We need an electric tailsitter: a fixed-wing drone that stands on its tail, lifts off upright, flies as a plane and lands upright again. It's for crews who patrol power lines, map and run small urgent deliveries from places with no runway. We'd sell about 60 a year. Span is 3.2 m, because the crews' pads are marked out for that. It carries 15 kg including the camera unit, and should fly four hours with the camera alone; full-load trips are short. Our permit stops at 45.5 kg take-off mass. With camera and batteries but no other load I'd like 31.6 kg. Stay on 44.4 V packs, since the chargers are already out there.

It travels in a van, so it has to come apart by hand into pieces no longer than 1.9 m, and batteries must swap without tools. Expect touchdowns at 1 m/s, sometimes tilted, and whole days in full sun or light rain. The camera core is the one we already buy (52 x 64 x 46 mm, 12 V). It has to stay steady and look from 20° above the horizon to straight down, and 140° to either side. There must be a way to cut the motors that doesn't depend on the autopilot.

Build cost should stay under €12,000 without batteries and camera core. If cost and the 31.6 kg fight, cost wins. We're a normal drone shop: machining, laminating, printing, sheet and tube work, plastics forming, routing and laser cutting, paint and electronics assembly, with casting, moulding and forging suppliers nearby.

**Design reasoning**

**What the hover and the touchdown ask**

At 45.5 kg the aircraft weighs 446 N. It needs a good quarter more thrust than that to climb and catch gusts. Touching down at 1 m/s it brings 22.8 J, and its weight adds 5.4 J over a 12 mm stroke, so 28 J must be absorbed. That is 2.3 kN on average; I take 3 kN as the peak. Everything aboard then feels 3,000 / 45.5 = 66 m/s², so an 8.25 kg battery pushes on its bulkhead with about 540 N.

**Two propellers, with the controls in their wash**

One propeller of the same disc area would be 860 mm across, and the elevons would have to fight its torque all through the hover. Two propellers of 610 mm, turning opposite ways at x ±743, cancel their torque and yaw the aircraft by unequal thrust. Their wash covers much of the four elevons, so these still work at zero airspeed. The fins need no rudder.

I estimate 310 N a side at 7,800 rpm and 10.4 N m: 620 / 446 = 1.39 times the weight. Hover at 45.5 kg takes about 7.8 N m at 6,900 rpm, or 5.6 kW a side. The direct-drive motor is rated 9 N m and peaks at 10.5, so no gearing is needed. Full thrust leaves just 1% of that peak, by estimate; a test stand must confirm it, or the motor must grow. A fan on each bell draws air through the stator even without airspeed.

**Wing at the back, canard in front**

A tail behind the wing would be the first thing to hit the ground. With the wing at the back, its tips and the fin tips become the corners of the stance. The nearest edge of that diamond is 502 mm from the centre, and the laden mass centre stands 434 mm up, so it tips only beyond about 49°. Separate legs would only add drag.

The wing alone would not balance: its quarter chord at the panel joint is at y 933, some 150 mm behind the mass centre at 785. A canard of 1,234 mm span brings the neutral point to an estimated 805. Those 20 mm of stability must be worked out fully before the first flight.

**Where 15 kg can ride**

In the nose, 13.9 kg beside the 1.1 kg camera unit would pull the mass centre forward to y 640 and take the aircraft to 50 kg. So there are two equal 49.5 Ah packs, and the rear one lifts out to leave a hold close behind the mass centre. It takes 12 kg; the nose bay takes 1.9 kg. Laden like this the aircraft weighs about 42 kg and balances at y 766.

**Skins: cost against mass**

Each aircraft has 29 skins, shells and hatches, counting the hatches' frame, or 1,740 a year. Carbon laminate would be lighter, but every one would be laid up by hand. I form them from polycarbonate sheet and trim them on the router: 1.2 mm on wing, fins and elevons, 1.6 on fuselage and canards, 1.8 on the hatches, 1.3 on their frame. This is the main choice that serves the cost limit, and it costs mass.

Thin polycarbonate buckles, so laser-cut plywood stringers and battens split the wing skins, behind the curved nose, into bays up to about 30 mm wide above and 50 below, which hold about 14 and 5 MPa. In the tips, plywood webs leave up to about 45 mm, which holds about 6 MPa. Full sun uses 4.3 MPa. Bulkheads, floors, ribs and webs are laser-cut plywood too, slotted together so that they set their own places. Strips behind the leading edges and the fuselage's parting locate one skin on the other.

**One tube carries thrust and lift**

The spar is a 7075 tube, 30 mm outside and 24.8 inside, running from joint to joint. Full thrust of 310 N acts 711 mm from the plywood cheek that holds the fuselage: 220 N m, or 156 MPa, against a yield near 500. Lift in gusts bends it too; spar and joiners have yet to be calculated for that. The milled motor mounts are pinned and bonded on it. Each motor sits on a milled plate whose tongue is set by two dowels, so the thrust line survives a motor change.

The outer panels plug in with joiner tubes 180 mm deep and the fins with two spigots each. Draw latches pull them home. The spar's ends and the fins' sockets are reamed and the plugs turned 0.1 mm smaller; hard anodising takes half of that play.

**Elevons**

At full thrust the wash has a dynamic pressure of 310 N / 0.292 m² = 1.06 kPa. Over the whole inner elevon, 529 x 112 mm, acting at half chord, that gives 3.5 N m. The servo peaks at 5 N m and arm and horn are equal at 28 mm, so it holds. Its continuous rating is 1.6 N m; full deflection is for moments only.

**Landing on a sliding foot**

A printed nylon foot slides 12 mm on two bought shock absorbers of 20 J each. They stand on the ends of the spar cheeks, so the blow goes straight to the spar and the rear battery's bulkhead. Rubber shoes at the wing and fin tips sit 8 mm short of the sole: in an upright landing the foot takes the first blow. Beyond a tilt of 8 / 1,580, or 0.3°, a wing shoe touches first.

**Camera**

Three hollow-shaft motors turn the camera in pan, roll and tilt, and the wires pass through those shafts and the ball's free pivot. In hover the pan axis lies level, so it runs through the mass centre of what it turns, 15 mm behind the ball's centre. Without that offset, roughly 0.8 kg would load the motor with 0.12 N m of its 0.15 rated. Hard stops 5 to 6° past each range keep the wires from winding up. The housing is printed nylon, as 60 sets a year don't pay for moulds. The whole unit hangs on rubber buffers and comes out downward after four screws and a plug.

**Power and wiring**

The laden hover draws about 290 A. Each side has a 250 A fuse and 25 mm² cables ahead of the spar to a sealed controller beside the nacelle. No motor current crosses a wing joint; only a servo lead does, on a floating connector that mates as the panel slides on. An arming switch under the chin and a radio cut each open the main switch without the autopilot.

**Assembly and service**

The frame is bonded up and the bus and avionics go in, then the lower shell, wings and upper shell close over them. Motors, controllers, inner elevons and camera are fitted afterwards, then panels with their own elevons, fins, batteries and hatches; propellers go on last. A key reaches the motor's tongue screws through the cooling opening under the nacelle.

**Check against the brief**

- Span 3.2 m: met, 3,200 mm.
- Pieces under 1.9 m, apart by hand: met. The centre section is about 1,680 mm over its latches, with the propellers turned upright.
- Take-off mass 45.5 kg: not shown yet. The estimated 42 kg laden leaves 3.5 kg, which heavier packs or the larger hold could use up; a full weight list must settle it.
- 31.6 kg with camera: missed, about 36.5 kg with cables. Polycarbonate and aluminium are the reason. Whatever the costing leaves under €12,000 must go into laminated skins; what they don't save of the 4.9 kg stays, since cost wins.
- Payload 15 kg: met in mass, on the front battery only, but missed for ordinary deliveries. The rear battery's place is just 4.1 litres, so 12 kg must be dense: 2.9 kg a litre, more than aluminium; on both batteries only 1.9 kg rides beside the camera. The hold must grow to about 12 litres, for goods as dense as water; the larger fuselage's balance and mass have to be worked out.
- Four hours: to be tested. 4.4 kWh allows 1.1 kW on average, hover included, but only if drained flat; cruise draw and reserve must be worked out first.
- 44.4 V: met. Each pack's 8.25 kg is light for one that feeds a hover alone, and must be confirmed.
- 1 m/s touchdown: to be tested. Upright, the absorbers' 40 J cover the 28 J; tilted, a rubber shoe takes the first blow, far out on wing or fin: their bending must be worked out, and then that needs drop tests.
- Battery swap without tools: met, with hand latches, buckled straps and pull-out plugs.
- Camera angles: met in travel, 30° up to 110° down and ±160°, but partly missed in view. At 20° up the nose hides the upper half of the picture straight ahead, and canard and wing cut into it at the sides. Near 110° to either side the propellers cross the view, down to 9° below the horizon. The ball must hang lower to see under the nose, by a length to be worked out from the lens's angle, at some cost in drag; may the crew bank or turn canard, wing and propellers out of the side view? Steadiness is to be tested.
- Camera core: met. Its corners reach 48 mm from the ball's centre, with room to 56, and it gets 12 V.
- Sun: with stringers 40 mm apart the upper wing skin would buckle at (8 − 4.3) / 1.7 = 2.2 g. The autopilot limits turns to 2 g, but it can't limit gusts. So the upper stringers stand no more than about 30 mm apart, which holds 8 × (40 / 30)² = 14.2 MPa, or (14.2 − 4.3) / 1.7 = 5.8 g. The tips' webs leave up to about 45 mm, which holds 8 × (40 / 45)² = 6.3 MPa: only 2 MPa more than the sun uses, but flight bends the wing least there. Heat and creep, which soften polycarbonate, are missing from these sums: both wing skins must be recalculated with them, and the closed battery bay's temperature too.
- Rain: to be tested. The hatches are sealed, and nacelles and tail drain.
- Motor cut: met, as arming switch and radio are each wired to the main switch.
- €12,000: not costed. Formed sheet, laser-cut plywood and standard servos serve it; the many small bonded pieces, placed by hand, work against it.

The model below doesn't have the larger hold, the lower camera or lighter skins yet. The hold and the camera keep it from release, and so do the open calculations and tests, and the costing, which decides on the skins.

design.py (build123d, millimetres) builds the pieces and their assembly, and ends with product, the parts list, where each made piece names the folder of its shop programs. Its other words: bodies: what moves as one, the first standing still; joins: how the copies of a body hold; joints: a tree, each at 0 in the pose drawn; stops: copies that meet at the end of a range; loops: pins that close a linkage; cables: drawn only; order: each copy with the way it comes from, and how far; show: about six seconds of the product at work; carries: the load of its use; yearly: how many are made in a year; spec: the ratings, loads, sizes and flows of such a product; drives: what moves each axis; tools: tool points with their payload; balances: it walks, flies, swims or balances. Part 1 of 6:

FILE: design.py
"""Twin-propeller canard tailsitter with a camera gimbal, in level flight."""

import functools
import math

from build123d import *


# x points to the left wing tip, y aft from the nose, z up from the chord plane, on which all shells part.
SIDES = (1, -1)  # left and right, or upper and lower
WALL, HULL_WALL, HATCH_WALL = 1.2, 1.6, 1.8  # skins of wing, elevons and fins; fuselage shells and canards; hatches
BOND, PANEL_BOND, SPAR_BOND = 0.14, 0.19, 0.1  # line of elastic polyurethane paste under a skin: in general, in the outer panels, and on the rear spars
SEAM = 0.08  # half the bond line where two skins meet
SLIP = 0.1  # round a bonded tube or tenon
OVER = 0.02  # a section runs this far past the parting

# Fuselage rows: y, half width, top, belly, half width of the flat on top, and of the flat below
DECK, CHIN, BELLY, TAIL_Y = 102, 104, 114, 1186  # depths behind the canards
HULL = [(0, 4, 4, 4, 1, 1), (3, 19, 19, 10, 2, 2), (12, 39, 38, 19, 5, 4), (30, 60, 58, 31, 11, 6), (60, 81, 78, 45, 23, 9), (105, 99, 94, 60, 38, 12),
        (180, 115, DECK, 77, 52, 16), (280, 126, DECK, 92, 59, 22), (400, 134, DECK, CHIN, 66, 36), (520, 138, DECK, CHIN, 71, 56), (640, 140, DECK, BELLY, 71, 64),
        (780, 140, 101, BELLY, 66, 66), (850, 138, 96, 113, 59, 66), (882, 137, 92, 111, 56, 65), (914, 135, 88, 106, 52, 63), (946, 132, 84, 98, 47, 57),
        (978, 129, 80, 88, 41, 48), (1060, 117, 57, 60, 27, 28), (1120, 102, 36, 37, 20, 20), (1158, 86, 21, 21, 16, 16), (1174, 74, 14, 14, 14, 14), (1182, 62, 10, 10, 13, 13), (TAIL_Y, 52, 7, 7, 12, 12)]
FULLNESS = 0.58  # of the shoulders

# Rows of a flying surface: span, leading edge, trailing edge, crest above, depth below, start of the tail,
# half thickness there, and half thickness of a rounded trailing edge (0: a wedge)
HALF_SPAN, ROOT_X, JOINT_X = 1600, 280, 820
HINGE_Y, HINGE_R, TRAILING_Y = 1058, 12, 1180
WEDGE_RUN = 10  # a wedge would end this far behind its blunt trailing edge
ARCHED_NOSE, FLAT_NOSE = (0.4, 0.5, 0.4), (0.13, 0.6, 0.33)  # crest along the chord; pull of the nose up and aft
WING_BOTTOM = HINGE_R  # the wing is flat below
STUB_Y, STUB_R, TAIL_R = 1142, 5, 2.8  # the rounded trailing edge beside the fuselage, and that of the canards
TAIL_FILL = {1: 0.3, -1: 0.45}  # the room in a rounded trailing edge is so much more pointed, which keeps the wall even
CENTRE_WING = [(x, lead, STUB_Y, crest, WING_BOTTOM, HINGE_Y, HINGE_R, 4.4) for x, lead, crest in ((40, 750, 37), (JOINT_X + 20, 854, 27))]
WING_ROOT = [(*CENTRE_WING[0][:-2], 20, 10)]  # its tail swells toward the fuselage
OUTER_WING = [(x, lead, TRAILING_Y, crest, depth, max(HINGE_Y, start), depth, 0) for x, lead, crest, depth, start in (
    (JOINT_X - 20, 848.8, 27.5, WING_BOTTOM, 0), (1060, 882.6, 24.3, WING_BOTTOM, 0), (1310, 915, 21, WING_BOTTOM, 0), (1480, 940, 17, 10, 1072),
    (1530, 953, 15, 9, 1078), (1562, 972, 12.5, 8, 1086), (1582, 994, 10, 6.5, 1094), (1594, 1020, 7, 5, 1102), (HALF_SPAN, 1044, 4.5, 4, 1108))]
CANARD_ROOT_X, CANARD_TIP, CANARD_BOTTOM = 165, 617, 5.5  # the skins are bonded on beyond the blend
CANARD = [(60, 274, 448, 19, CANARD_BOTTOM, 388, 13, 4), (200, 286, 448, 17.5, CANARD_BOTTOM, 390, 12, 4), (555, 318, 447, 13.5, CANARD_BOTTOM, 396, 9.5, 3),
          (600, 322, 447, 13, CANARD_BOTTOM, 397, 9, 3), (607, 323, 447, 12, 5.3, 397, 8.5, 3), (612, 324, 446, 10, 4.7, 397, 7.5, 3),
          (615.5, 326, 445, 7, 3.7, 397, 5.5, 2.9), (CANARD_TIP, 328, 444, 2.8, 2.8, 397, 2.8, 2.6)]
FIN_Z, FIN_TIP, FIN_WEDGE_Y, FIN_WEDGE_T = 110, 552, 1080, 10  # the fins part from their roots at FIN_Z
FIN = [(x, lead, TRAILING_Y, crest, crest, FIN_WEDGE_Y, min(crest, FIN_WEDGE_T), 0)
       for x, lead, crest in ((85, 988, 12), (310, 1000, 12), (531, 1012, 12), (539, 1013, 11), (545, 1015, 9), (550, 1018, 6), (FIN_TIP, 1022, 3))]
LEVEL = FIN_TIP  # chord plane above the floor
WING_BLEND, CANARD_BLEND, NACELLE_BLEND = 44, 18, 12
NACELLE_X, NACELLE_R, NACELLE_Y, NACELLE_TAPER_Y = 743, 38, 762, 845
NACELLE_TAIL = {1: (975, 17), -1: (1030, 7)}  # y and radius at which it has sunk into the wing, above and below

# Hatches: front edge, rear edge, half width in front and behind
HATCHES = {"Front": (208, 524, 89, 104), "Rear": (590, 928, 105, 108)}
HATCH_CORNERS, HATCH_GAP = (8, 22), 0.8
FRAME_T, LEDGE, FRONT_LEDGE, FRAME_RIM = 1.3, 9, 3.8, 12  # the hatch frame: its wall, and its width within and outside the openings
JOGGLE, JOGGLE_RUN, HATCH_SEAL = 1.6, 3.5, (3, 2)  # the ledge ramps down to make room for a sponge strip, which the hatch squeezes
UNDER_FRAME = HULL_WALL + BOND + FRAME_T  # from the deck to the frame's underside
FRAME_END = 32  # it runs on under the hinges and the rear keeper
FIN_FLARE = [(-12, 13), (0, 12), (4, 6.5), (9, 3), (16, 0.8), (24, 0)]  # fin root: height above the fuselage, growth
FIN_BASE = {1: (79, 14), -1: (86, 14)}  # height of the fuselage at the root's nose and tail
FIN_LAND = 1  # the flare ends in an upright land, as a feather edge doesn't print
FIN_ROOT_WALL, FIN_ROOT_SOLID = 2, (1100, 1116, 1152)  # the root is hollow from below, but for the block under the keeper and the end of its wedge

# Frame
RIB_T, PLY_T, STOUT_T = 3, 4, 6
BULKHEADS = {"Nose": (165, PLY_T), "Canard": (351, PLY_T), "Middle": (554, PLY_T), "Hold": (758, STOUT_T), "Spar": (913, STOUT_T), "Tail": (1016, PLY_T)}  # front face, thickness
FLOORS = {"Payload floor": ("Nose", "Canard", -52, PLY_T, 25, (72, 104)), "Gimbal floor": ("Canard", "Middle", -80, PLY_T, 60, (80, 80)),
          "Avionics tray": ("Canard", "Middle", 10, RIB_T, 85, (114, 114)),
          "Battery floor": ("Middle", "Spar", -92, STOUT_T, 25, (95, 95))}  # bulkheads, underside, thickness, x of the tenons, half widths
PAYLOAD_WINDOW, PAYLOAD_WINDOW_Y = (84, 84, 20), 236  # it lightens the floor between the straps
TENON, LAP_Z, WINDOW_RIM = 24, 2, 5  # ribs and webs are halved into each other at LAP_Z
CHEEK_X, CHEEK_H, CHEEK_TENON_Z = 32, 76, 20  # the plates that hang the fuselage on the spar, and stand on the shock absorbers
FRAME_STEP_Z = 42  # above this the bulkheads leave room for the hatch frame
HOLD_STEP_Z = 68  # the hold bulkhead lies on the upper shell so far: shell and hatch frame hold its horns against the front battery
SIGNAL_X, SIGNAL_Z, SIGNAL_D = 108, 32, 20  # way of the signal leads beside the battery
SPAR_D, SPAR_BORE, SPAR_Y = 30, 24.8, 940
SPAR_Z = SPAR_D / 2 + HULL_WALL + BOND - WING_BOTTOM
JOINER_D, JOINER_WALL, JOINER_IN, JOINER_OUT = 26, 2, 180, 270  # in the spar, and in the panel
SPAR_SEAT, SOCKET_SEAT, SEAT_PLAY, SEAT_RUN_OUT = 25, 13.7, 0.1, 5  # reamed H7; the tubes that plug in are turned so much smaller, and hard anodising takes half of that play
DOWEL_D, DOWEL_L, DOWEL_Y, DOWEL_OUT, DOWEL_BUSH_D = 8, 24, 1019, 12, 10
TUBE_D, TUBE_WALL = 12, 1  # canard tube
CANARD_TUBE_Y, CANARD_TUBE_HALF, CANARD_RIB_X = 345, 430, (CANARD_ROOT_X, 420)
CANARD_TUBE_Z = TUBE_D / 2 + HULL_WALL + BOND - CANARD_BOTTOM
WEB_Y, REAR_SPAR_Y = 956, 1036  # front faces
TIP_WEBS = {"Front": (995, 1555), "Middle": (1080, 1582), "Rear": (1126, 1582)}  # front face, outer end
STOUT_RIBS, SOLID_RIBS = ("Joint", "Panel"), ("Closing", "Tip")
RIB_NOSE, RIB_END_Y = 4, 1044  # end ribs stop short of the paste in the leading edge, and of the elevon
LEAD_Y, LEAD_Z, LEAD_D = 963, (4, 8), 3  # way of the inner and outer servo leads behind the spar
PLUG_Y, PLUG_Z, PLUG_SIZE = 987, 2, (20, 10, 14)  # servo connector in the wing joint
CUSHION = (28, 18, 5)  # its socket floats in foam, so that joiner and dowel take all the load
SOCKET_EARS, SOCKET_FLOAT, SOCKET_RETAINER = (34, 2), 1, (46, 16, 4.5)  # its ears lie between rib and retainer, which stop it both ways
SOCKET_Y, SOCKET_D, SOCKET_BORE = (1036, 1074), 17, 13.4
SPIGOT_D, SPIGOT_WALL, SPIGOT_FROM, SPIGOT_TO, FIN_RIB_X = 14, 2, 10, 330, 315
BLOCK_Y = sum(BULKHEADS["Tail"])
BLOCK_H, BLOCK_W, BLOCK_FLANGE, BLOCK_SCREW_X, BLOCK_FILLET = 20, 24, (54, 9), 21, 6

# The parting of the fuselage and of every leading edge is backed by a strip that laps both skins, and locates one on the other
LAP, FORMED_LAP_T, PRINTED_LAP_T = 12, 0.8, 1.2
LAP_BOND, LAP_EASE = 0.16, 0.35  # a lap seats in the very nose, and has so much more paste on its flanks, where the skins' walls stray
NOSE_LAPS = {"root": ("wing root", HULL_WALL + LAP_BOND, PRINTED_LAP_T, (188, 274), 11), "wing": ("centre wing", WALL + LAP_BOND, FORMED_LAP_T, (286, 690), 11),
             "panel": ("outer wing", WALL + LAP_BOND, FORMED_LAP_T, (829, 1477), 11), "canard": ("canard", HULL_WALL + LAP_BOND, FORMED_LAP_T, (171, 598), 11),
             "fin": ("fin", WALL + LAP_BOND, FORMED_LAP_T, (117, 524), 0)}  # shape, depth under it, wall, ends, lean that gives both flanks draft
BEHIND_LAP = LAP + 6  # the other ribs begin so far behind the leading edge
HULL_LAPS = {"bow": (0, 255), "side": (470, 712)}  # between the blends of canards and wings
TIP_LAP_X, TIP_HEEL = 1481, (1566, 1134, 1154)  # the lap round the wing tip ends in a solid heel, which backs the shoe: inner edge, front, rear
HEEL_CORNER = (18, 9)  # it is cut off where the skins leave less than 1 mm between them
ELEVON_LAP_L, ELEVON_LAP_R, ELEVON_LAP_ARC = 74, HINGE_R - WALL - BOND, 140

# Stringers above and battens below part the wing's skins into bays about 30 and 50 wide, which buckle at 14 and 5 MPa, and the tip's webs into bays up to about 45, which buckle at 6;
# full sun puts 4.3 MPa into a skin, and flight up to 1.7 MPa a g into the upper one
STRINGER_H, STRINGER_RIM = 7, 3.5
STRINGERS = {"First wing": (836, 281, 538), "Second wing": (866, 281, 700), "Third wing": (896, 281, 700), "Fourth wing": (926, 281, 813.8), "Fifth wing": (956, 281, 813.8),
             "Sixth wing": (986, 281, 813.8), "Seventh wing": (1016, 281, 813.8), "First panel": (898, 826.2, 1007), "Second panel": (925, 826.2, 1228.9),
             "Third panel": (986, 826.2, 1398.4), "Fourth panel": (1016, 826.2, 1398.4)}  # y, inner end, outer end
BATTENS = {"Long": (410, (281, 866), (281, 958)), "Middle": (256, (281, 996), (826.2, 916)), "Root": (216, (281, 916)), "Nacelle": (100, (614, 996)),
           "Joint": (180, (826.2, 996)), "Outer": (146, (1082.8, 996))}  # length, and the inner end of each

# It lands on a sliding foot and two shock absorbers, which stand on the ends of the spar cheeks: 45.5 kg at 1 m/s stop with 3 kN
TAIL_BLOCK_Y, TAIL_BLOCK_WALL, TAIL_POCKET = (1160, TRAILING_Y), 2, (56, 22, 14, 10)  # the shells end with the block; pockets: x, width, height, depth
FOOT_Y, FOOT_T, FOOT_PISTON, FOOT_PLAY, FOOT_STROKE = (1150, 1192), 10, 13.7, 0.3, 12
FOOT_SCREW, FOOT_SCREW_Z = (19, 1165), -8  # two screws in slots keep the foot in
BUMPER_L, BUMPER_CROWN, BUMPER_DOVETAIL = 8, 3, (40, 46, 6)
DAMPER, DAMPER_ROD, DAMPER_BUTTON, DAMPER_SEAT = (14, 70), (4.8, 19), (9, 4), 4  # body, rod as far as it stands out, button; floor of its cup in the block
BUTTON_Y = FOOT_Y[0] + 6  # each button lies in a T-slot, by which the foot draws its shock absorber out
DAMPER_Y = BUTTON_Y - DAMPER_ROD[1] - DAMPER[1]
CHEEK_NECK, CHEEK_FORK = 56, (8, 36)  # height in the tail bulkhead; depth and height of the fork round the cup
# It stands on rubber shoes at the tips of wings and fins, which give 7 mm when it lands tilted
SHOE_W, SHOE_T, SHOE_JAW, SHOE_Y, SHOE_HOLE = 20, 12, 1.8, (1142, 1192), 6
SHOES = {"Wing": ("outer wing", 1580), "Fin": ("fin", 529)}
FIN_TIP_RIB_END, LATCH_STRAP_W = 1164, 8  # the tip rib runs into the shoe; a strap leads the latch's pull into skin and ribs
DRAIN_X, DRAIN_Y = 40, TAIL_BLOCK_Y[0] - 3  # the lowest place of the standing fuselage

# Elevons: inner end, outer end, hinge brackets from the middle
ELEVONS = {"Inner": (290, JOINT_X - 1, 160), "Outer": (JOINT_X + 1, 1226, 120)}
ELEVON_CHORD, ELEVON_EDGE, DROOP, THROW = 112, 0.9, 5, 35
SHROUD, BRACKET_SLOT = 7.5, 6  # the wing's skins end this far ahead of the hinge line, and so do the slots in the elevon's nose
HINGE_TUBE_D, BUSH_D, BRACKET_W, BRACKET_R, BRACKET_NECK, BRACKET_FLANGE = 6, 8, 6, 6.5, 7, (20, 3, 18)
END_PLAY = 0.3

# Servos and linkage under the wing
SERVO_CASE, SERVO_UP, SERVO_AXIS = (40, 20, 38), 10, 10  # standard 40 x 20 case; top above the ears; axis from the middle
SERVO_EARS, SERVO_EAR_T, SERVO_HOLES = 54, 3, (48, 10)
SPLINE_D, SPLINE_TOP = 6, 15.5  # 25-tooth servo spline
SERVO_Y, SERVO_Z = 995, SERVO_CASE[1] / 2 - WING_BOTTOM
ARM_R, ARM_T, ARM_PLANE = 28, 3, 15.5  # arm and horn are alike; middle of the arm above the ears
HORN_SLOT, HORN_EYE_R, HORN_NOTCH_Y = (-6, 19), 5, 1041
COVER, COVER_T, COVER_OFFSET, COVER_SCREW_X, SERVO_OPENING, COVER_RIB = (76, 78), 3.5, 21, 32, (52, 60), (2.2, 10)
NUT_BAR, NUT_BAR_PITCH = (10, 46, 5), 36
POST_L, PIN_HOLE, SPACER_L = 12, 3.1, 2
ROD_END_H, ROD_END_BALL, ROD_END_W, ROD_END_EYE, ROD_END_THREAD, ROD_L = 21, 7.94, 6, (12, 4.5), 10, 45  # female rod end M3

# Wing ribs, by their middle planes; each servo hangs between two, and so does each motor's mount
MOUNT_W = 30
MOUNT_BAY = MOUNT_W / 2 + SLIP + RIB_T / 2
SERVO_X = {name: (inner + outer) / 2 + COVER_OFFSET for name, (inner, outer, _) in ELEVONS.items()}
SERVO_BAY = COVER_SCREW_X + NUT_BAR[0] / 2 + SLIP + RIB_T / 2
RIB_X = {"Stub": ROOT_X - SEAM - RIB_T / 2, "Root": ROOT_X + SEAM + RIB_T / 2, "Inner": 430, "Inner servo": SERVO_X["Inner"] - SERVO_BAY, "Half": SERVO_X["Inner"] + SERVO_BAY,
         "Controller": NACELLE_X - MOUNT_BAY, "Nacelle": NACELLE_X + MOUNT_BAY, "Joint": JOINT_X - SEAM - STOUT_T / 2,
         "Panel": JOINT_X + SEAM + STOUT_T / 2, "Outer servo": SERVO_X["Outer"] - SERVO_BAY, "Joiner": SERVO_X["Outer"] + SERVO_BAY, "Closing": 1230.5, "Tip": 1400}

# Propulsion: 310 N a side at 7800 rpm and 10.4 N m; a hover at 45.5 kg takes 6900 rpm and 7.8 N m.
# A fan on each bell draws about 9 litres a second from the vent under the nacelle through the stator's slots, with or without airspeed
PROP_R, PROP_PITCH, CAMBER, BLADE_BOLT_R, BLADE_EYE_R, BLADE_T = 305, 330, 0.04, 36, 11, 10
BLADE = [(43, 14, 8), (58, 20, 6.5), (80, 37, 5.5), (105, 52, 5), (130, 57, 4.6), (165, 53, 4), (205, 45, 3.2), (245, 35, 2.4), (280, 24, 1.8), (PROP_R, 12, 1.2)]  # radius, chord, thickness
BLADE_BUSH, BUSH_SEAT = (8, 5, 16), 3  # DIN 179; it takes the blade's pull, and the bolt only clamps
RING_L, RING_SPIGOT, RING_BORE, RING_EDGE = 7, 60, 71, 1  # its long spigot laps the seams of the nacelle, and shields the skins from the bell
RING_R = NACELLE_R - WALL - BOND
MOTOR_Y, MOTOR_D, MOTOR_L, MOTOR_BASE, MOTOR_PCD, MOTOR_STATOR = 876, 66, 120, (56, 10), 40, (56, 96)  # it is bolted on by its rear face
BELL_FROM, BELL_T, BELL_VENT, STATOR_SLOT = 15, 5, (19, 13), (11, 4)  # radius and size of the windows in its front
FAN_L, FAN_WALL, FAN_VANES, FAN_EYE_R = 6.7, 1.2, 12, 18
MOTOR_LEAD_X, MOTOR_LEAD_D, MOTOR_LEAD_PITCH = -22.5, 8, 8.2  # 16 mm2 leads, out of the rear face and clear of the bell
MOTOR_BEARING, MOTOR_BEARING_Z = (12, 24, 6), (3, 106)  # 6901
PLATE_D, PLATE_T, PLATE_VENT, PLATE_NOTCH = 54, 6, 11, (18, 26, 5.5)  # notch: distance from the axis, width, corner radius
TONGUE_T, TONGUE_L, TONGUE_SCREW_X, TONGUE_SCREW_Y = 12, 33, 9, (892.5, 908.5)  # the motor plate's tongue is screwed under the mount's arm
TONGUE_DOWEL, MOUNT_PIN = (6, 20), (4, 6)  # two dowels set the plate on the mount; the spar centres the mount, and one pin, whose hole comes from one jig for both sides, clocks it
TONGUE_SLOT = 1  # the front dowel stands in a reamed hole of the tongue, and the rear one in a slot that is so much longer
DOWEL_DEPTH, DOWEL_KEEPER, DOWEL_KEEPER_T = 8.5, (MOUNT_W, 28), 1.5  # the dowels lie in blind holes of the mount, behind a plate under the tongue's screws
MOUNT_Y, MOUNT_T, MOUNT_EYE_R, MOUNT_BORE, MOUNT_FILLET = 886, 12, 19, SPAR_D + SLIP, 5.5
SHAFT_D, SHAFT_SHOULDER, SHAFT_END, SHAFT_THREAD = 10, 127, 156, 12.5  # ahead of the motor's rear face
KEY, KEY_L, KEY_FROM, KEYWAY = 3, 16, SHAFT_SHOULDER + 2, (1.8, 1.4)  # DIN 6885, depth in shaft and hub
HUB_T, HUB_R, HUB_BOSS_R, HUB_EAR_R, CLAMP_T = 12, 26, 22, 10, 5
SPINNER_R, SPINNER_L, SPINNER_NOSE_R, SPINNER_SEAT, SPINNER_PILOT, SPINNER_BORE = 24, 23, 8, 11, 2.5, 11
HUB_HOLES, SPINNER_HOLES = (14.5, 11), (12, 9, 13)  # six lightening holes in each: radius of their circle, diameter, depth
CONTROLLER_X, CONTROLLER_Y, CONTROLLER, CONTROLLER_HOLES, CONTROLLER_FINS = 598, 901, (110, 36, 27), (100, 24), (86, 30, 9)
CONTROLLER_OPENING, CONTROLLER_PLATE, CONTROLLER_SCREW_X = (170, 40), (196, 48, 1.5), 92  # it comes out with its leads on
PHASES = [(902, -2, 0.5), (911, 5, 5), (902, 11, 10)]  # each lead's y, its z at the bend, and its z at the controller
WING_DRAIN = (NACELLE_X, REAR_SPAR_Y - 3)  # for rain that enters the standing nacelle
VENT_Y, VENT = 907, (38, 62)  # cooling air enters under the nacelle, where a key reaches the tongue's screws
POWER_X, POWER_Z, POWER_PITCH = (129, 119), 6, 18  # way of the minus and plus cables beside the batteries, and in the wing

# Hinges and latches
HINGE_X = {"Front": 42, "Rear": 61}
HINGE_W, HINGE_L, HINGE_T, HINGE_Z, HINGE_HOLES, HATCH_OPEN = 18, 27, 4.5, 3.5, 16, 110
STRIP, STRIP_PITCH, BACKING_T, NUT_STRIP_T = (24, 10), 14, 1.5, 5  # under every fitting
FITTING_H, FITTING_THREAD = 7, 6  # the foot of a fitting that is tapped from below
SLIDE_W, SLIDE_L, SLIDE_HOLES, SLIDE_KEEPER_HOLES, SLIDE_TRAVEL, SLIDE_BOLT = 22, 48, -33, 12, 8, (8, 3, 7)
WING_LATCH_Y, FIN_LATCH_Y, LATCH_W, LATCH_L, LATCH_H, LATCH_HOLES, KEEPER_HOLES = 968, 1108, 40, 66, 9, -53, 20
LATCH_PIN, LATCH_OPEN = (-34, 0, 5.5), 90
KEEPER_GRIP = 8  # of the screws through the fin's root

# Gimbal, about the middle of its ball
BALL_Y, BALL_Z, BALL_R, BALL_WALL = 432, -186, 58, 2
PAN_AFT = 15  # the pan axis lies level in the hover, so it runs through the mass centre of all that it turns
PAN_Y = BALL_Y + PAN_AFT
DRUM_HALF, LID_X, FACE_Y, FACE_T, GLASS_T = 35, -25, -49, 3, 2
WINDOWS = {"Zoom": (-5, 5, 30), "Thermal": (18, -7, 14), "Range": (2, -20, 10)}  # x, z, diameter
CORE, CORE_X, CORE_SCREW_Y, LID_SCREW_Z = (52, 64, 46), 28, 26, 41
GASKET_R, GASKET_T, GASKET_GAP = 52, 2, 1.3  # the lid seats on the cup's bosses, and squeezes a gasket of closed-cell sponge in a rebate of its rim
GIMBAL_MOTOR_D, GIMBAL_MOTOR_L, GIMBAL_MOTOR_BORE, GIMBAL_MOTOR_PCD, GIMBAL_GRIP, GIMBAL_THREAD = 40, 16, 8, 24, 4, 5
PIVOT, PIVOT_X, PIVOT_SLEEVES, RETAINER = (10, 22, 6), 36.5, (8, 26), 0.02  # bearing 6900; bore and outside of its metal seats; their play for retaining compound
YOKE_X, YOKE_Y, YOKE_H, YOKE_SCREW, TAPPING_GRIP = (36, 55), (61, 74), 32, (43, 10), 6
YOKE_SLOT = 1  # each cheek's lower pilot stands in a round seat of the bridge, and its upper one in a slot that is so much longer
PAN_ARM_Z, PAN_ARM_Y, PAN_ARM_W = (61, 70), (90, 104), 28
DUCT_D, DUCT_R, DUCT_X, GROOVE_Y, BUS_D = 4.5, 7.5, 51, 66.5, 2  # way of the cables, and their size
BUFFER, BUFFER_PITCH, GIMBAL_PLATE, GIMBAL_PLATE_T, GIMBAL_HOLE = 15, 70, 86, 3, 50
BUFFER_STUD, CABLE_HOLE, COLLAR, SLEEVE_LEAD_IN = 10, 12, (64, 38, 5), 0.3
BASE, BELLY_OPENING, FLOOR_OPENING = (150, 106, 2), (138, 94), 92  # the gimbal comes out downward on its base, after four screws and a plug
BASE_PILLAR, BASE_POST, BASE_SCREW_X, BASE_GRIP = (17, 14), 9.4, 62, 3  # a socket reaches each buffer's nut through its pillar
CONNECTOR_R, CONNECTOR_HOLE, CONNECTOR_FRONT, CONNECTOR_BACK, CONNECTOR_L = 32, 16.2, 11.5, 12, 40  # GX16
BUFFER_Z = FLOORS["Gimbal floor"][2] + PLY_T
PAN_Z = BUFFER_Z + BUFFER
# Each axis has a hard stop just past its range, so that the unpowered gimbal cannot wind up the leads in its shafts
GIMBAL_RANGES, OVERTRAVEL = {"pan": (-160, 160), "roll": (-40, 40), "tilt": (-30, 110)}, 5
STOP_D, PAN_STOP_R, PAN_STOP_H = 10, 42, 7  # a peg on the pan arm meets one under the base from either side
ROLL_STOP_L = 21  # a peg on the arm's leg stands over the yoke's bridge, which meets it both ways
TILT_STOP_R, TILT_STOP_D, TILT_STOP_H, TILT_STOP_PLAY = 34, 6, 4, 0.5  # a peg on the ball's side runs in a groove of the motor cheek

# Batteries and electrics
# The range battery lifts out of the hold, which lies at the mass centre. The full load then rides in the hold and the nose, on the front battery alone:
# 42 kg with the cables, and the mass centre at y 766, against 785 on both batteries and a neutral point at 805
BATTERY, BATTERY_EDGE = (184, 147, 150), 8
BATTERY_Y, HOLD_Y = (BULKHEADS[name][0] - BATTERY[1] / 2 for name in ("Hold", "Spar"))
BATTERY_Z, HOLD_LEG_X, NOSE_BAY_Y = sum(FLOORS["Battery floor"][2:4]), 80, 260
HANDLE, HANDLE_BAR, HANDLE_Y, LEAD_COVER = (96, 20, 26), 6, (703, 832), (166, 20, 24)
STRAP_Y, STRAP_W, STRAP_T = (736, 868), 25, 1.5
MAIN_PLUG, MAIN_PLUG_Y, MAIN_POLE_X = (22, 40, 26), 670, (12, 62)  # to the bus, and from the range battery
DATA_PLUG, DATA_PIN, DATA_X = (10, 14, 12), (6, 8), 78.5  # each battery reports its cells' voltages and temperature
MAIN_PINS, MAIN_PIN_L = {"Minus": 12, "Plus": 10}, 18  # unlike, so that the poles cannot be swapped
# The battery plugs are drawn straight up, so their leads have slack: the feeds arch over, and the range battery's leads bow outward
FEED_ARCH, FEED_KNEE_Z = (8, 574, 106), {"Minus": 44, "Plus": 35}  # run from the plug, y and z of the arch's corner; where each feed leans forward into it
RANGE_BOW = (12, 24)  # run from each end, and how far out its corner lies
BUS_Y = sum(BULKHEADS["Middle"])
BUS_BAR, BUS_OUT_X, BUS_FEED_X, BUS_SCREW_X, BUS_FIXING = (120, 20, 3), 50, 20, 35, (42, -41)
CARRIER_X, CARRIER_Z, CARRIER_T = 66, (-82, 40), 3
MINUS_Z, PLUS_Z, FEED_Z, LUG_T = 10, -60, -22, 3
MINUS_H, PLUS_H = 12, 24  # the minus bar and the main switch's posts above the bulkhead
STUD_POST, STUD_SLEEVE = 17, (9, 6.8, 10)  # each fuse's far end is clamped between two nuts on a stud, whose head lies in the carrier's back; a steel sleeve takes the preload
CLAMP_X, CLAMP_W, CLAMP_PINCH = (82, 87), 16, 0.2  # carrier and cover grip each motor cable beside its lug
MAIN_SWITCH, MAIN_FLANGE, MAIN_THREAD = (60, 60, 16), (96, 20, 3), 13
FUSES = {"Fuse": (51, (68, 16, 2), (28, 19, 11)), "Board fuse": (30, (42, 12, 1), (12, 12, 8))}  # MEGA and MIDI: pitch, blades, body
FUSE_PITCH, FUSE_T, TAP_PITCH, TAP_T = (size for pitch, blades, _ in FUSES.values() for size in (pitch, blades[2]))
SENSOR_Z, SENSOR_H, SENSOR = 34, 17, (30, 12, 28)
GUARD_X, GUARD_Z, GUARD_WALL = 92, (-83, 48), 2.5  # the cover of the bus, which is the battery's front stop
GUARD_SCREWS, GUARD_GRIP, PILLAR = (120, 110, (0, -21)), 4, (10, 14)
GUARD_H = BATTERY_Y - BATTERY[1] / 2 - BUS_Y - 1
FEED_D, POWER_D, TAP_D, LUG_L = 11, 10, 3.6, 30  # 35, 25 and 2.5 mm2 silicone cable
TAG_T, TAG_L, TAG_BARREL = 0.8, 22, 4.6  # ring terminals of the board's leads
TRAY_Z = sum(FLOORS["Avionics tray"][2:4])
TRAY_HOLE, TRAY_HOLE_Y, TRAY_WAY = (96, 58), 433, (84, 532)
TRAY_WINDOWS = [(0, 507, 72, 62), (80, 403, 40, 68)]  # they lighten it: x, y, width, length
AVIONICS = {"Autopilot": (0, 381, (94, 44, 24)), "Data radio": (84, 478, (40, 66, 16)), "Servo converter": (-84, 478, (32, 60, 16))}  # x, y, size
GEL_PAD, GEL_PITCH = (14, 14, 5), (72, 26)
RECEIVER, RECEIVER_PITCH, SHELF, SHELF_Z, SHELF_WALL = (50, 50, 16), 30, (50, 56), (-50, 8), 2  # in the nose, far from the main current, and at 45 degrees for hover and cruise
SWITCH_Y, SWITCH_BODY, SWITCH_HOLE, SWITCH_PINS = 200, (20, 14), 21, (7, 19)  # the arming switch is outside, under the chin
BOARD, BOARD_HOLES, BOARD_Y, STANDOFF = (100, 70, 1.6), (92, 62), 500, 8
RAILS = {"Radio": (12, 20), "Gimbal": (12, 0), "Autopilot": (5, -20)}  # step-down converters on the board: volts, y of their plugs
BOARD_PLUG_X, BOARD_INLET_Y, BOARD_OUTLET_Y = 43, 20, -20  # 50 V comes in and goes on at the other edge
BOARD_SENSE = (13, -31)  # the plug that gives the autopilot the batteries' voltage
PITOT_AT, LIDAR_AT, LIDAR, LIDAR_FLANGE, SENSOR_HOLE = (0, 300), (35, 740), (36, 24, 16), (36, 48, 2), 8
LIDAR_LEAD, FLOOR_HOLE = (LIDAR_AT[0] + 11, LIDAR_AT[1]), (74, 572)  # way of the height sensor's lead
CLEAR = {2.5: 2.9, 3: 3.4, 4: 4.5, 5: 5.5, 6: 6.6}  # holes for screws
TAPPING_D, PILOT = 2.9, 2.2  # a tapping screw, and its hole
SKIN_HOLE, HEAD_ROOM = 3.8, 6.4  # hole in a skin, and counterbore, for a 3 mm screw
NUTS = {3: (5.5, 2.4), 4: (7, 3.2), 6: (10, 5.2), 16: (18, 2)}  # ISO 4032, and the nut of the GX16 socket: across flats, height
STUD_GRIP = STUD_SLEEVE[2] + NUTS[6][1]
LOCKS, LOCK_T = {5: (10.8, 5.4), 6: (10.8, 6.5)}, 1.8  # wedge-locking washers: outside, bore
DRILL_POINT = 0.3  # length of a point of 118 degrees, in diameters
LEAD_IN, SINK = 0.5, (6.7, 1.86)  # SINK: head of an ISO 10642 M3 screw
ABOVE, BELOW = (Align.CENTER, Align.CENTER, Align.MIN), (Align.CENTER, Align.CENTER, Align.MAX)
OVERHEAD = Rot(180, 0, 0)


# ---- Lofted outer shapes

def blend(rows, at):
    """The row at that station, on curves that pass through the given rows and never overshoot them."""
    steps = [b[0] - a[0] for a, b in zip(rows, rows[1:])]
    rates = [[(v - u) / h for u, v in zip(a, b)] for a, b, h in zip(rows, rows[1:], steps)]
    inner = [[3 * (g + h) / ((2 * h + g) / p + (h + 2 * g) / q) if p * q > 0 else 0 for p, q in zip(a, b)] for a, b, g, h in zip(rates, rates[1:], steps, steps[1:])]
    slopes = [rates[0], *inner, rates[-1]]
    k = max(0, min(len(steps) - 1, sum(r[0] <= at for r in rows) - 1))
    t, h = (at - rows[k][0]) / steps[k], steps[k]
    return [(1 + 2 * t) * (1 - t) ** 2 * a + t * (1 - t) ** 2 * h * p + t * t * (3 - 2 * t) * b + t * t * (t - 1) * h * q
            for a, b, p, q in zip(rows[k], rows[k + 1], slopes[k], slopes[k + 1])]


def stations(rows, step):
    """The rows' own stations, and even ones between them, no more than step apart."""
    marks = [r[0] for r in rows]
    return [a + (b - a) * k / n for a, b in zip(marks, marks[1:]) for n in [math.ceil((b - a) / step)] for k in range(n)] + marks[-1:]


def hull_section(row, side, fill=0):
    """Control points of the three cubics of half a fuselage section: shoulder, flat, shoulder."""
    y, wide, top, belly, flat_top, flat_belly = row
    high, flat = (top, flat_top) if side > 0 else (belly, flat_belly)
    half = [(wide, -OVER), (wide, high * FULLNESS), (flat + (wide - flat) * FULLNESS, high), (flat, high), (flat / 3, high)]
    return [Vector(x, y, side * z) for x, z in half + [(-x, z) for x, z in half[::-1]]]


def foil_section(row, side, fill=0, tail_radius=TAIL_R):
    """Control points of the three cubics of one side of an aerofoil: nose, back, tail."""
    x, lead, trail, crest, depth, start, thick, round_tail = row
    high = crest if side > 0 else depth
    thick = min(thick, high)
    share, rise, sweep = FLAT_NOSE if side < 0 and depth < crest else ARCHED_NOSE
    peak = lead + (start - lead) * share
    run, end = (start - peak) / 3, trail + (0 if round_tail else WEDGE_RUN)
    slope = min(max(thick - round_tail, 0) / (end - start), 0.7 * (high - thick) / run)
    nose = [(lead, -OVER), (lead, high * rise), (lead + (peak - lead) * sweep, high), (peak, high)]
    back = [(peak + run, high), (start - run, thick + slope * run), (start, thick)]
    if round_tail:
        reach = end - start - 1.5 * round_tail ** 2 / tail_radius
        tail = [(start + reach, thick - slope * reach), (end, round_tail - fill), (end, -OVER)]
    else:
        tail = [(start + (end - start) * k / 3, thick - (thick + OVER) * k / 3) for k in (1, 2, 3)]
    return [Vector(x, y, side * z) for y, z in nose + back + tail]


# Each lofted shape: its rows, its section, the axis of its rows, the step between sections, and whether it is ruled between them
SHAPES = {
    "hull": (HULL, hull_section, Vector(0, 1, 0), 30, False),
    "centre wing": (CENTRE_WING, foil_section, Vector(1, 0, 0), 1000, True),
    "wing root": ([*WING_ROOT, blend(CENTRE_WING, ROOT_X + 6)], functools.partial(foil_section, tail_radius=STUB_R), Vector(1, 0, 0), 1000, True),
    "outer wing": (OUTER_WING, foil_section, Vector(1, 0, 0), 30, False),
    "canard": (CANARD, foil_section, Vector(1, 0, 0), 1000, True),
    "fin": (FIN, foil_section, Vector(1, 0, 0), 1000, True),
}


@functools.cache
def control_points(shape, at, side, depth=0):
    """A section of that shape, or of the surface that lies depth under it."""
    rows, section_of, axis, _, _ = SHAPES[shape]
    points, before, after = (section_of(blend(rows, min(max(at + step, rows[0][0]), rows[-1][0])), side, TAIL_FILL[side] * bool(depth)) for step in (0, -0.2, 0.2))
    if not depth:
        return points
    spans = [b - a for a, b in zip(before, after)]
    legs = [b - a for a, b in zip(points, points[1:])]
    shifts = []
    for k, span in enumerate(spans):
        a, b = (leg.cross(span).normalized() * side for leg in (legs[max(k - 1, 0)], legs[min(k, len(legs) - 1)]))
        shifts.append((a + b) * (depth / (1 + a.dot(b))))
    lead = sum(shift.dot(axis) for shift in shifts) / len(shifts)
    return [p + shift + span * ((lead - shift.dot(axis)) / span.dot(axis)) for p, shift, span in zip(points, shifts, spans)]


def section_wire(points):
    return Wire([*(Edge.make_bezier(*points[k:k + 4]) for k in (0, 3, 6)), Edge.make_line(points[9], points[0])])


@functools.cache
def curve(shape, at, side, depth=0):
    """Close points along a section, each as x, y, z."""
    points = [tuple(p) for p in control_points(shape, at, side, depth)]
    return [[a * (1 - t) ** 3 + b * (3 * t * (1 - t) ** 2) + c * (3 * t * t * (1 - t)) + d * t ** 3 for a, b, c, d in zip(*points[k:k + 4])] for k in (0, 3, 6) for t in (i / 50 for i in range(51))]


def crossing(pairs, at):
    """The second value where the first passes at."""
    return next(v + (w - v) * (at - a) / (b - a) for (a, v), (b, w) in zip(pairs, pairs[1:]) if a != b and (a - at) * (b - at) <= 0)


def foil_height(shape, x, y, side, depth=0):
    return crossing([(aft, side * z) for _, aft, z in curve(shape, x, side, depth)], y)


def hull_height(x, y, side, depth=0):
    return crossing([(across, side * z) for across, _, z in curve("hull", y, side, depth)], x)


def slab(x=(-2000, 2000), y=(-2000, 2000), z=(-2000, 2000)):
    """A box between those limits."""
    return Solid.make_box(*(abs(b - a) for a, b in (x, y, z)), Plane((min(x), min(y), min(z))))


@functools.cache
def lofted(shape, side, depth=0):
    """The solid of that shape on one side of the parting, or the room depth under its surface."""
    rows, _, axis, step, ruled = SHAPES[shape]
    whole = Solid.make_loft([section_wire(control_points(shape, at, side, depth)) for at in stations(rows, step)], ruled)
    return (whole & slab(**{"x" if axis.X else "y": (-2000, rows[-1][0] - depth if depth else 2000)}, z=(0, side * 500))).solid()


def blended(body, limbs, radius):
    """The body with its limbs, filleted where they meet."""
    with BuildPart() as whole:
        add(body)
        add(limbs)
        fillet([e for e in whole.edges(Select.NEW) if abs((e @ 0.5).Z) > 0.01], radius)
    return whole.part.solid()


def pair(solid):
    return [solid, solid.mirror(Plane.YZ)]


@functools.cache
def fuselage(side, depth=0):
    """Half the fuselage with the roots of wings and canards."""
    winged = blended(lofted("hull", side, depth), pair(lofted("wing root", side, depth)), WING_BLEND + depth)
    stubs = pair((lofted("canard", side, depth) & slab(x=(0, CANARD_ROOT_X + 6 + depth))).solid())
    return blended(winged, stubs, CANARD_BLEND + depth)


def nacelle_line(side, depth=0):
    """The nacelle's flank behind the motor, as radius against y."""
    end_y, end_r = NACELLE_TAIL[side]
    return Edge.make_tangent_arc((NACELLE_R - depth, NACELLE_TAPER_Y), (0, 1), (end_r - depth, end_y))


@functools.cache
def centre_wing(side, depth=0):
    """One side of the left centre wing with its nacelle."""
    flank, front = nacelle_line(side, depth), NACELLE_Y - 6 - depth
    with BuildPart() as nacelle:
        with BuildSketch():
            with BuildLine():
                Polyline(flank @ 1, (0, (flank @ 1).Y), (0, front), (NACELLE_R - depth, front), flank @ 0)
                add(flank)
            make_face()
        revolve(axis=Axis((0, 0, 0), (0, -side, 0)), revolution_arc=180)
    wing = (lofted("centre wing", side, depth) & slab(x=(ROOT_X - 6 - depth, JOINT_X + 6 + depth))).solid()
    return blended(wing, Pos(NACELLE_X, 0, 0) * nacelle.part, NACELLE_BLEND + depth)


# ---- Places

def spot(origin, z=(0, 0, 1), x=(1, 0, 0), side=1):
    """A place on the left side, or with side -1 its image on the right."""
    origin, z, x = (Vector(side * v.X, v.Y, v.Z) for v in map(Vector, (origin, z, x)))
    return Plane(origin, x_dir=x, z_dir=z).location


def grid(x, y, centre=(0, 0)):
    """The corners of a hole pattern; a pitch of 0 gives a row."""
    return [(centre[0] + a, centre[1] + b) for a in sorted({-x / 2, x / 2}) for b in sorted({-y / 2, y / 2})]


def circle(radius, count, start=0):
    return [(radius * math.cos(a), radius * math.sin(a)) for a in (math.radians(start + 360 * k / count) for k in range(count))]


def deck_seat(y):
    """The flat top of the fuselage at y."""
    return spot((0, y, hull_height(0, y, 1)), z=(0, hull_height(0, y - 10, 1) - hull_height(0, y + 10, 1), 20))


def chin_seat(y):
    """The underside of the nose at y; z points into the fuselage."""
    return spot((0, y, -hull_height(0, y, -1)), z=(0, hull_height(0, y + 5, -1) - hull_height(0, y - 5, -1), 10))


def wing_latch_seat(side=1):
    """The top of the wing at the joint; x points to the keeper."""
    point = lambda x, y: Vector(x, y, foil_height("centre wing", x, y, 1))
    along, across = point(JOINT_X, WING_LATCH_Y) - point(JOINT_X - 50, WING_LATCH_Y), point(JOINT_X, WING_LATCH_Y + 5) - point(JOINT_X, WING_LATCH_Y - 5)
    return spot(point(JOINT_X, WING_LATCH_Y), z=along.cross(across), x=along, side=side)


def fin_latch_seat():
    """The fin's wedge at its root, in the fin's own frame; x points to the keeper."""
    slope = FIN_WEDGE_T / (TRAILING_Y + WEDGE_RUN - FIN_WEDGE_Y)
    return spot((FIN_Z, FIN_LATCH_Y, foil_height("fin", FIN_Z, FIN_LATCH_Y, 1)), z=(0, slope, 1), x=(-1, 0, 0))


def strip_holes(seat, depth=WALL / 2):
    """Where the two screws of a fitting pass the skin, seen from above."""
    return [tuple((seat * Pos(x, y, -depth)).position)[:2] for x, y in grid(STRIP_PITCH, 0)]


def hinge_seats(hatch, leaf):
    """The screw rows of both hinges: leaf -1 on the fuselage, 1 on the hatch."""
    return [Pos(side * HINGE_X[hatch], HATCHES[hatch][0] + leaf * HINGE_HOLES, DECK) * Rot(0, 0, 90) for side in SIDES]


def slide_seat(hatch):
    return deck_seat(HATCHES[hatch][1]) * Pos(0, SLIDE_HOLES) * Rot(0, 0, 90)


def slide_keeper_seat(hatch):
    return deck_seat(HATCHES[hatch][1]) * Pos(0, SLIDE_KEEPER_HOLES)


def deck_holes():
    return [hole for hatch in HATCHES for seat in (*hinge_seats(hatch, -1), slide_keeper_seat(hatch)) for hole in strip_holes(seat, HULL_WALL)]


def hatch_holes(hatch):
    return [hole for seat in (*hinge_seats(hatch, 1), slide_seat(hatch)) for hole in strip_holes(seat)]


def elevon_x(name):
    return sum(ELEVONS[name][:2]) / 2


def elevon_length(name):
    return ELEVONS[name][1] - ELEVONS[name][0]


def cover_holes(name):
    return grid(2 * COVER_SCREW_X, NUT_BAR_PITCH, (SERVO_X[name], SERVO_Y))


def controller_holes():
    return grid(2 * CONTROLLER_SCREW_X, NUT_BAR_PITCH, (CONTROLLER_X, CONTROLLER_Y))


def switch_hole():
    return tuple((chin_seat(SWITCH_Y) * Pos(0, 0, HULL_WALL / 2)).position)[:2]


def drain_holes():
    return grid(2 * DRAIN_X, 0, (0, DRAIN_Y))


def foot_holes():
    return grid(2 * FOOT_SCREW[0], 0, (0, FOOT_SCREW[1]))


def base_holes():
    return grid(2 * BASE_SCREW_X, NUT_BAR_PITCH, (0, PAN_Y))


def nose_lap_seat(name, side=1):
    """The plane in which a nose lap ends; x runs along the leading edge, and z ahead."""
    shape, _, _, ends, lean = NOSE_LAPS[name]
    inner, outer = (Vector(x, blend(SHAPES[shape][0], x)[1] + LAP, 0) for x in ends)
    ahead = (outer - inner).cross(Vector(0, 0, 1)).normalized()
    return spot((inner + outer) / 2, ahead - Vector(0, 0, math.tan(math.radians(lean))), outer - inner, side)


# ---- Shells and skins

def discs(holes, d):
    with BuildSketch() as sketch:
        with Locations(*holes):
            Circle(d / 2)
    return sketch.sketch

def hatch_outline(name, front=0, rest=0):
    """A hatch's outline, grown at its front edge and at the others."""
    y0, y1, w0, w1 = HATCHES[name]
    with BuildSketch() as outline:
        Polygon((-w0 - rest, y0 - front), (w0 + rest, y0 - front), (w1 + rest, y1 + rest), (-w1 - rest, y1 + rest), align=None)
        fillet(outline.vertices().group_by(Axis.Y)[-1], HATCH_CORNERS[1] + rest)
        fillet(outline.vertices().group_by(Axis.Y)[0], HATCH_CORNERS[0])
    return outline.sketch


def frame_outline():
    (y0, _, w0, _), (y1, y2, w1, w2) = HATCHES.values()
    half = [(w0 + FRAME_RIM - 3, y0 - FRAME_END), (w1 + FRAME_RIM, y1 - 2 * FRAME_END), (w2 + FRAME_RIM - 2, y2 + FRAME_END)]
    with BuildSketch() as outline:
        Polygon(*half, *[(-x, y) for x, y in half[::-1]], align=None)
        fillet(outline.vertices(), 30)
    return outline.sketch


def servo_opening(name):
    with BuildSketch() as opening:
        with Locations((SERVO_X[name], SERVO_Y)):
            RectangleRounded(*SERVO_OPENING, 3.5)
    return opening.sketch


def horn_notch(name):
    with BuildSketch() as notch:
        with Locations((elevon_x(name), HORN_NOTCH_Y + 20)):
            SlotOverall(40, 6, rotation=90)
    return notch.sketch


def controller_opening():
    with BuildSketch() as opening:
        with Locations((CONTROLLER_X, CONTROLLER_Y)):
            RectangleRounded(*CONTROLLER_OPENING, 3.5)
    return opening.sketch


def nacelle_vent():
    with BuildSketch() as vent:
        with Locations((NACELLE_X, VENT_Y)):
            RectangleRounded(*VENT, 8)
    return vent.sketch


def belly_opening():
    with BuildSketch() as opening:
        with Locations((0, PAN_Y)):
            RectangleRounded(*BELLY_OPENING, 10)
    return opening.sketch


def elevon_notch():
    with BuildSketch() as notch:
        with Locations((RIB_X["Closing"] - RIB_T / 2, HINGE_Y - SHROUD)):
            RectangleRounded(500, 200, 3.2, align=(Align.MAX, Align.MIN))
    return notch.sketch


def fuselage_shell(side):
    with BuildPart() as shell:
        add(fuselage(side))
        add(slab(y=(-10, TAIL_BLOCK_Y[1]), z=(side * SEAM, side * 500)), mode=Mode.INTERSECT)
        add(fuselage(side, HULL_WALL), mode=Mode.SUBTRACT)
        add(pair(slab(x=(ROOT_X - SEAM, 400), y=(700, 1200))), mode=Mode.SUBTRACT)
        add(pair(slab(x=(CANARD_ROOT_X - SEAM, 400), y=(0, 600))), mode=Mode.SUBTRACT)
        extrude(discs([(0, y) for y in SOCKET_Y], SOCKET_D + 1), amount=150, both=True, mode=Mode.SUBTRACT)
    return shell.part


def make_upper_shell():
    with BuildPart() as shell:
        add(fuselage_shell(1))
        for name in HATCHES:
            extrude(hatch_outline(name), amount=150, mode=Mode.SUBTRACT)
        extrude(discs(deck_holes(), SKIN_HOLE), amount=150, mode=Mode.SUBTRACT)
    return shell.part


def make_lower_shell():
    with BuildPart() as shell:
        add(fuselage_shell(-1))
        extrude(belly_opening(), amount=-150, mode=Mode.SUBTRACT)
        extrude(discs([switch_hole()], SWITCH_HOLE), amount=-150, mode=Mode.SUBTRACT)
        extrude(discs([PITOT_AT, LIDAR_LEAD], SENSOR_HOLE), amount=-150, mode=Mode.SUBTRACT)
        extrude(discs(grid(0, NUT_BAR_PITCH, LIDAR_AT) + drain_holes(), SKIN_HOLE), amount=-150, mode=Mode.SUBTRACT)
        extrude(discs(foot_holes(), HEAD_ROOM), amount=-150, mode=Mode.SUBTRACT)
    return shell.part


def deck_patch(outline, depth, wall):
    """The piece of a wall that lies depth under the fuselage's top, within an outline."""
    with BuildPart() as patch:
        extrude(Pos(0, 0, 20) * outline, amount=100)
        add(lofted("hull", 1, depth), mode=Mode.INTERSECT)
        add(lofted("hull", 1, depth + wall), mode=Mode.SUBTRACT)
    return patch.part


def frame_opening(name):
    return hatch_outline(name, -FRONT_LEDGE, -LEDGE)


def joggle(name, depth):
    """What is pressed down out of the deck, at that depth, in and round a hatch's outline."""
    def ring(step, z=None):
        grow = (1 - step) * JOGGLE_RUN
        runs = [[edge @ (k / 12) for k in range(13)] for edge in hatch_outline(name, grow, grow).face().outer_wire().order_edges()]
        return Wire([Edge.make_spline([Vector(p.X, p.Y, z or hull_height(p.X, p.Y, 1, depth + step * JOGGLE)) for p in run]) for run in runs])

    return Solid.make_loft([ring(1.6, 30), ring(1.6), ring(-0.6), ring(-0.6, 2 * DECK)], True) - lofted("hull", 1, depth + JOGGLE)


def joggled(depth):
    """The room under the frame's surface at that depth."""
    return (lofted("hull", 1, depth) - [joggle(name, depth) for name in HATCHES]).solid()


def make_hatch_frame():
    with BuildPart() as frame:
        with BuildSketch(Plane.XY.offset(20)):
            add(frame_outline())
            add([frame_opening(name) for name in HATCHES], mode=Mode.SUBTRACT)
            add(discs(deck_holes(), SKIN_HOLE), mode=Mode.SUBTRACT)
        extrude(amount=100)
        add(joggled(HULL_WALL + BOND), mode=Mode.INTERSECT)
        add(joggled(UNDER_FRAME), mode=Mode.SUBTRACT)
    return frame.part


def hatch_seal(name):
    """It is stuck on the frame's ledge, and drawn as thick as it is with the hatch open."""
    width, thick = HATCH_SEAL
    ring = hatch_outline(name, -HATCH_GAP, -HATCH_GAP) - hatch_outline(name, -HATCH_GAP - width, -HATCH_GAP - width)
    return deck_patch(ring, HULL_WALL + BOND + JOGGLE - thick, thick)


def hatch(name):
    with BuildPart() as lid:
        add(deck_patch(hatch_outline(name, -HATCH_GAP, -HATCH_GAP), 0, HATCH_WALL))
        extrude(discs(hatch_holes(name), SKIN_HOLE), amount=150, mode=Mode.SUBTRACT)
    return lid.part


def make_front_hatch():
    return hatch("Front")


def make_rear_hatch():
    return hatch("Rear")


@functools.cache
def centre_skin(side):
    with BuildPart() as skin:
        add(centre_wing(side))
        add(slab((ROOT_X + SEAM, JOINT_X - SEAM), (NACELLE_Y + SEAM, HINGE_Y - SHROUD), (side * SEAM, side * 100)), mode=Mode.INTERSECT)
        add(centre_wing(side, WALL), mode=Mode.SUBTRACT)
        if side > 0:
            openings = [discs(strip_holes(wing_latch_seat() * Pos(LATCH_HOLES, 0)), SKIN_HOLE)]
        else:
            openings = [servo_opening("Inner"), horn_notch("Inner"), controller_opening(), nacelle_vent(), discs([*cover_holes("Inner"), *controller_holes(), WING_DRAIN], SKIN_HOLE)]
        for opening in openings:
            extrude(opening, amount=50, both=True, mode=Mode.SUBTRACT)
    return skin.part


@functools.cache
def panel_skin(side):
    with BuildPart() as skin:
        add(lofted("outer wing", side))
        add(slab((JOINT_X + SEAM, 2000), (0, TRAILING_Y), (side * SEAM, side * 100)), mode=Mode.INTERSECT)
        add(lofted("outer wing", side, WALL), mode=Mode.SUBTRACT)
        if side > 0:
            openings = [discs(strip_holes(wing_latch_seat() * Pos(KEEPER_HOLES, 0)), SKIN_HOLE)]
        else:
            openings = [servo_opening("Outer"), horn_notch("Outer"), discs(cover_holes("Outer"), SKIN_HOLE)]
        for opening in (elevon_notch(), *openings):
            extrude(opening, amount=50, both=True, mode=Mode.SUBTRACT)
    return skin.part


def mirrored(part, plane=Plane.YZ):
    with BuildPart() as image:
        add(part)
        mirror(about=plane, mode=Mode.REPLACE)
    return image.part


def make_left_upper_wing_skin():
    return centre_skin(1)


def make_left_lower_wing_skin():
    return centre_skin(-1)


def make_right_upper_wing_skin():
    return mirrored(centre_skin(1))


def make_right_lower_wing_skin():
    return mirrored(centre_skin(-1))


def make_left_upper_panel_skin():
    return panel_skin(1)


def make_left_lower_panel_skin():
    return panel_skin(-1)


def make_right_upper_panel_skin():
    return mirrored(panel_skin(1))


def make_right_lower_panel_skin():
    return mirrored(panel_skin(-1))


@functools.cache
def canard_skin(side):
    with BuildPart() as skin:
        add(lofted("canard", side))
        add(slab((CANARD_ROOT_X + SEAM, 2000), z=(side * SEAM, side * 100)), mode=Mode.INTERSECT)
        add(lofted("canard", side, HULL_WALL), mode=Mode.SUBTRACT)
    return skin.part


def make_left_upper_canard_skin():
    return canard_skin(1)


def make_left_lower_canard_skin():
    return canard_skin(-1)


def make_right_upper_canard_skin():
    return mirrored(canard_skin(1))


def make_right_lower_canard_skin():
    return mirrored(canard_skin(-1))


@functools.cache
def fin_skin(side):
    """Half a fin, lying with its span along x."""
    with BuildPart() as skin:
        add(lofted("fin", side))
        add(slab((FIN_Z + SEAM, 2000), (0, TRAILING_Y), (side * SEAM, side * 100)), mode=Mode.INTERSECT)
        add(lofted("fin", side, WALL), mode=Mode.SUBTRACT)
        if side > 0:
            extrude(discs(strip_holes(fin_latch_seat() * Pos(LATCH_HOLES, 0)), SKIN_HOLE), amount=50, mode=Mode.SUBTRACT)
    return skin.part


def make_fin_latch_skin():
    return fin_skin(1)


def make_fin_plain_skin():
    return fin_skin(-1)


def elevon_section(depth=0):
    """A round nose about the hinge line and a wedge behind it."""
    lean = math.asin(HINGE_R / math.hypot(ELEVON_CHORD, ELEVON_EDGE)) - math.atan2(ELEVON_EDGE, ELEVON_CHORD)
    radius = HINGE_R - depth
    y, z = radius * math.sin(lean), radius * math.cos(lean)
    with BuildSketch() as outline:
        with BuildLine():
            ThreePointArc((y, z), (-radius, 0), (y, -z))
            Polyline((y, -z), (radius / math.sin(lean), 0), (y, z))
        make_face()
    return outline.sketch


def elevon_slots(name, side):
    """Room for the hinge brackets in the nose, and for the horn below."""
    with BuildSketch() as slots:
        with Locations(*grid(2 * ELEVONS[name][2], 0, (0, -BRACKET_SLOT))):
            RectangleRounded(BRACKET_W + 2, 20, 1.6, align=(Align.CENTER, Align.MAX))
        if side < 0:
            with Locations((0, sum(HORN_SLOT) / 2)):
                SlotOverall(HORN_SLOT[1] - HORN_SLOT[0] + 3.6, 3.6, rotation=90)
    return slots.sketch


@functools.cache
def elevon_skin(name, side):
    half = elevon_length(name) / 2
    with BuildPart() as skin:
        extrude(Plane.YZ * elevon_section(), amount=half, both=True)
        extrude(Plane.YZ * elevon_section(WALL), amount=half, both=True, mode=Mode.SUBTRACT)
        add(slab(y=(-50, ELEVON_CHORD), z=(side * SEAM, side * 50)), mode=Mode.INTERSECT)
        extrude(elevon_slots(name, side), amount=20, both=True, mode=Mode.SUBTRACT)
    return skin.part


def make_inner_elevon_top():
    return elevon_skin("Inner", 1)


def make_inner_elevon_bottom():
    return elevon_skin("Inner", -1)


def make_outer_elevon_top():
    return elevon_skin("Outer", 1)


def make_outer_elevon_bottom():
    return elevon_skin("Outer", -1)


# ---- Laps behind the seams

@functools.cache
def foil_room(shape, depth, span, end=None):
    """The room for a lap between both skins over that span, as far as the start of the tail, or to y = end."""
    def section(at):
        upper, lower = ([p - (0, LAP_EASE, 0) for p in control_points(shape, at, side, depth + LAP_EASE)] for side in SIDES)
        nose = (upper[0] + lower[0]) / 2
        halves = [[nose, *(Vector(nose.X, p.Y, p.Z) for p in points[1:])] for points in (upper, lower)]
        wedge = [p[6] + (p[9] - p[6]) * ((end - p[6].Y) / (p[9].Y - p[6].Y)) for p in halves if end]
        corners = [halves[0][6], *wedge, halves[1][6]]
        return Wire([*(Edge.make_bezier(*halves[0][k:k + 4]) for k in (0, 3)), *map(Edge.make_line, corners, corners[1:]),
                     *(Edge.make_bezier(*halves[1][k:k + 4][::-1]) for k in (3, 0))])

    rows, _, _, step, ruled = SHAPES[shape]
    marks = stations(rows, step)
    return Solid.make_loft([section(at) for before, at, after in zip([0, *marks], marks, [*marks[1:], 2000]) if after > span[0] - LAP and before < span[1] + LAP], ruled)


def nose_room(name, depth, beyond=0):
    """The leading edge's room at that depth, standing on the plane in which its lap ends."""
    shape, _, _, (inner, outer), _ = NOSE_LAPS[name]
    half = (outer - inner) / 2 + beyond
    return (nose_lap_seat(name).inverse() * foil_room(shape, depth, (inner, outer)) & slab((-half, half), (-50, 50), (0, 50))).solid()


@functools.cache
def nose_lap(name):
    _, depth, wall, _, _ = NOSE_LAPS[name]
    with BuildPart() as lap:
        add(nose_room(name, depth))
        add(nose_room(name, depth + wall, 1), mode=Mode.SUBTRACT)
    return lap.part


def make_left_root_lap():
    return nose_lap("root")


def make_right_root_lap():
    return mirrored(make_left_root_lap(), Plane.XZ)


def make_left_wing_lap():
    return nose_lap("wing")


def make_right_wing_lap():
    return mirrored(make_left_wing_lap(), Plane.XZ)


def make_left_panel_lap():
    return nose_lap("panel")


def make_right_panel_lap():
    return mirrored(make_left_panel_lap(), Plane.XZ)


def make_left_canard_lap():
    return nose_lap("canard")


def make_right_canard_lap():
    return mirrored(make_left_canard_lap(), Plane.XZ)


def make_fin_lap():
    return nose_lap("fin")


@functools.cache
def hull_lap(name):
    depth, within = HULL_WALL + BOND, slab((SLIP, 500), HULL_LAPS[name], (-LAP, LAP))
    with BuildPart() as lap:
        for side in SIDES:
            add((lofted("hull", side, depth) & within) - lofted("hull", side, depth + PRINTED_LAP_T))
    return lap.part


def make_left_bow_lap():
    return hull_lap("bow")


def make_right_bow_lap():
    return mirrored(make_left_bow_lap())


def make_left_side_lap():
    return hull_lap("side")


def make_right_side_lap():
    return mirrored(make_left_side_lap())
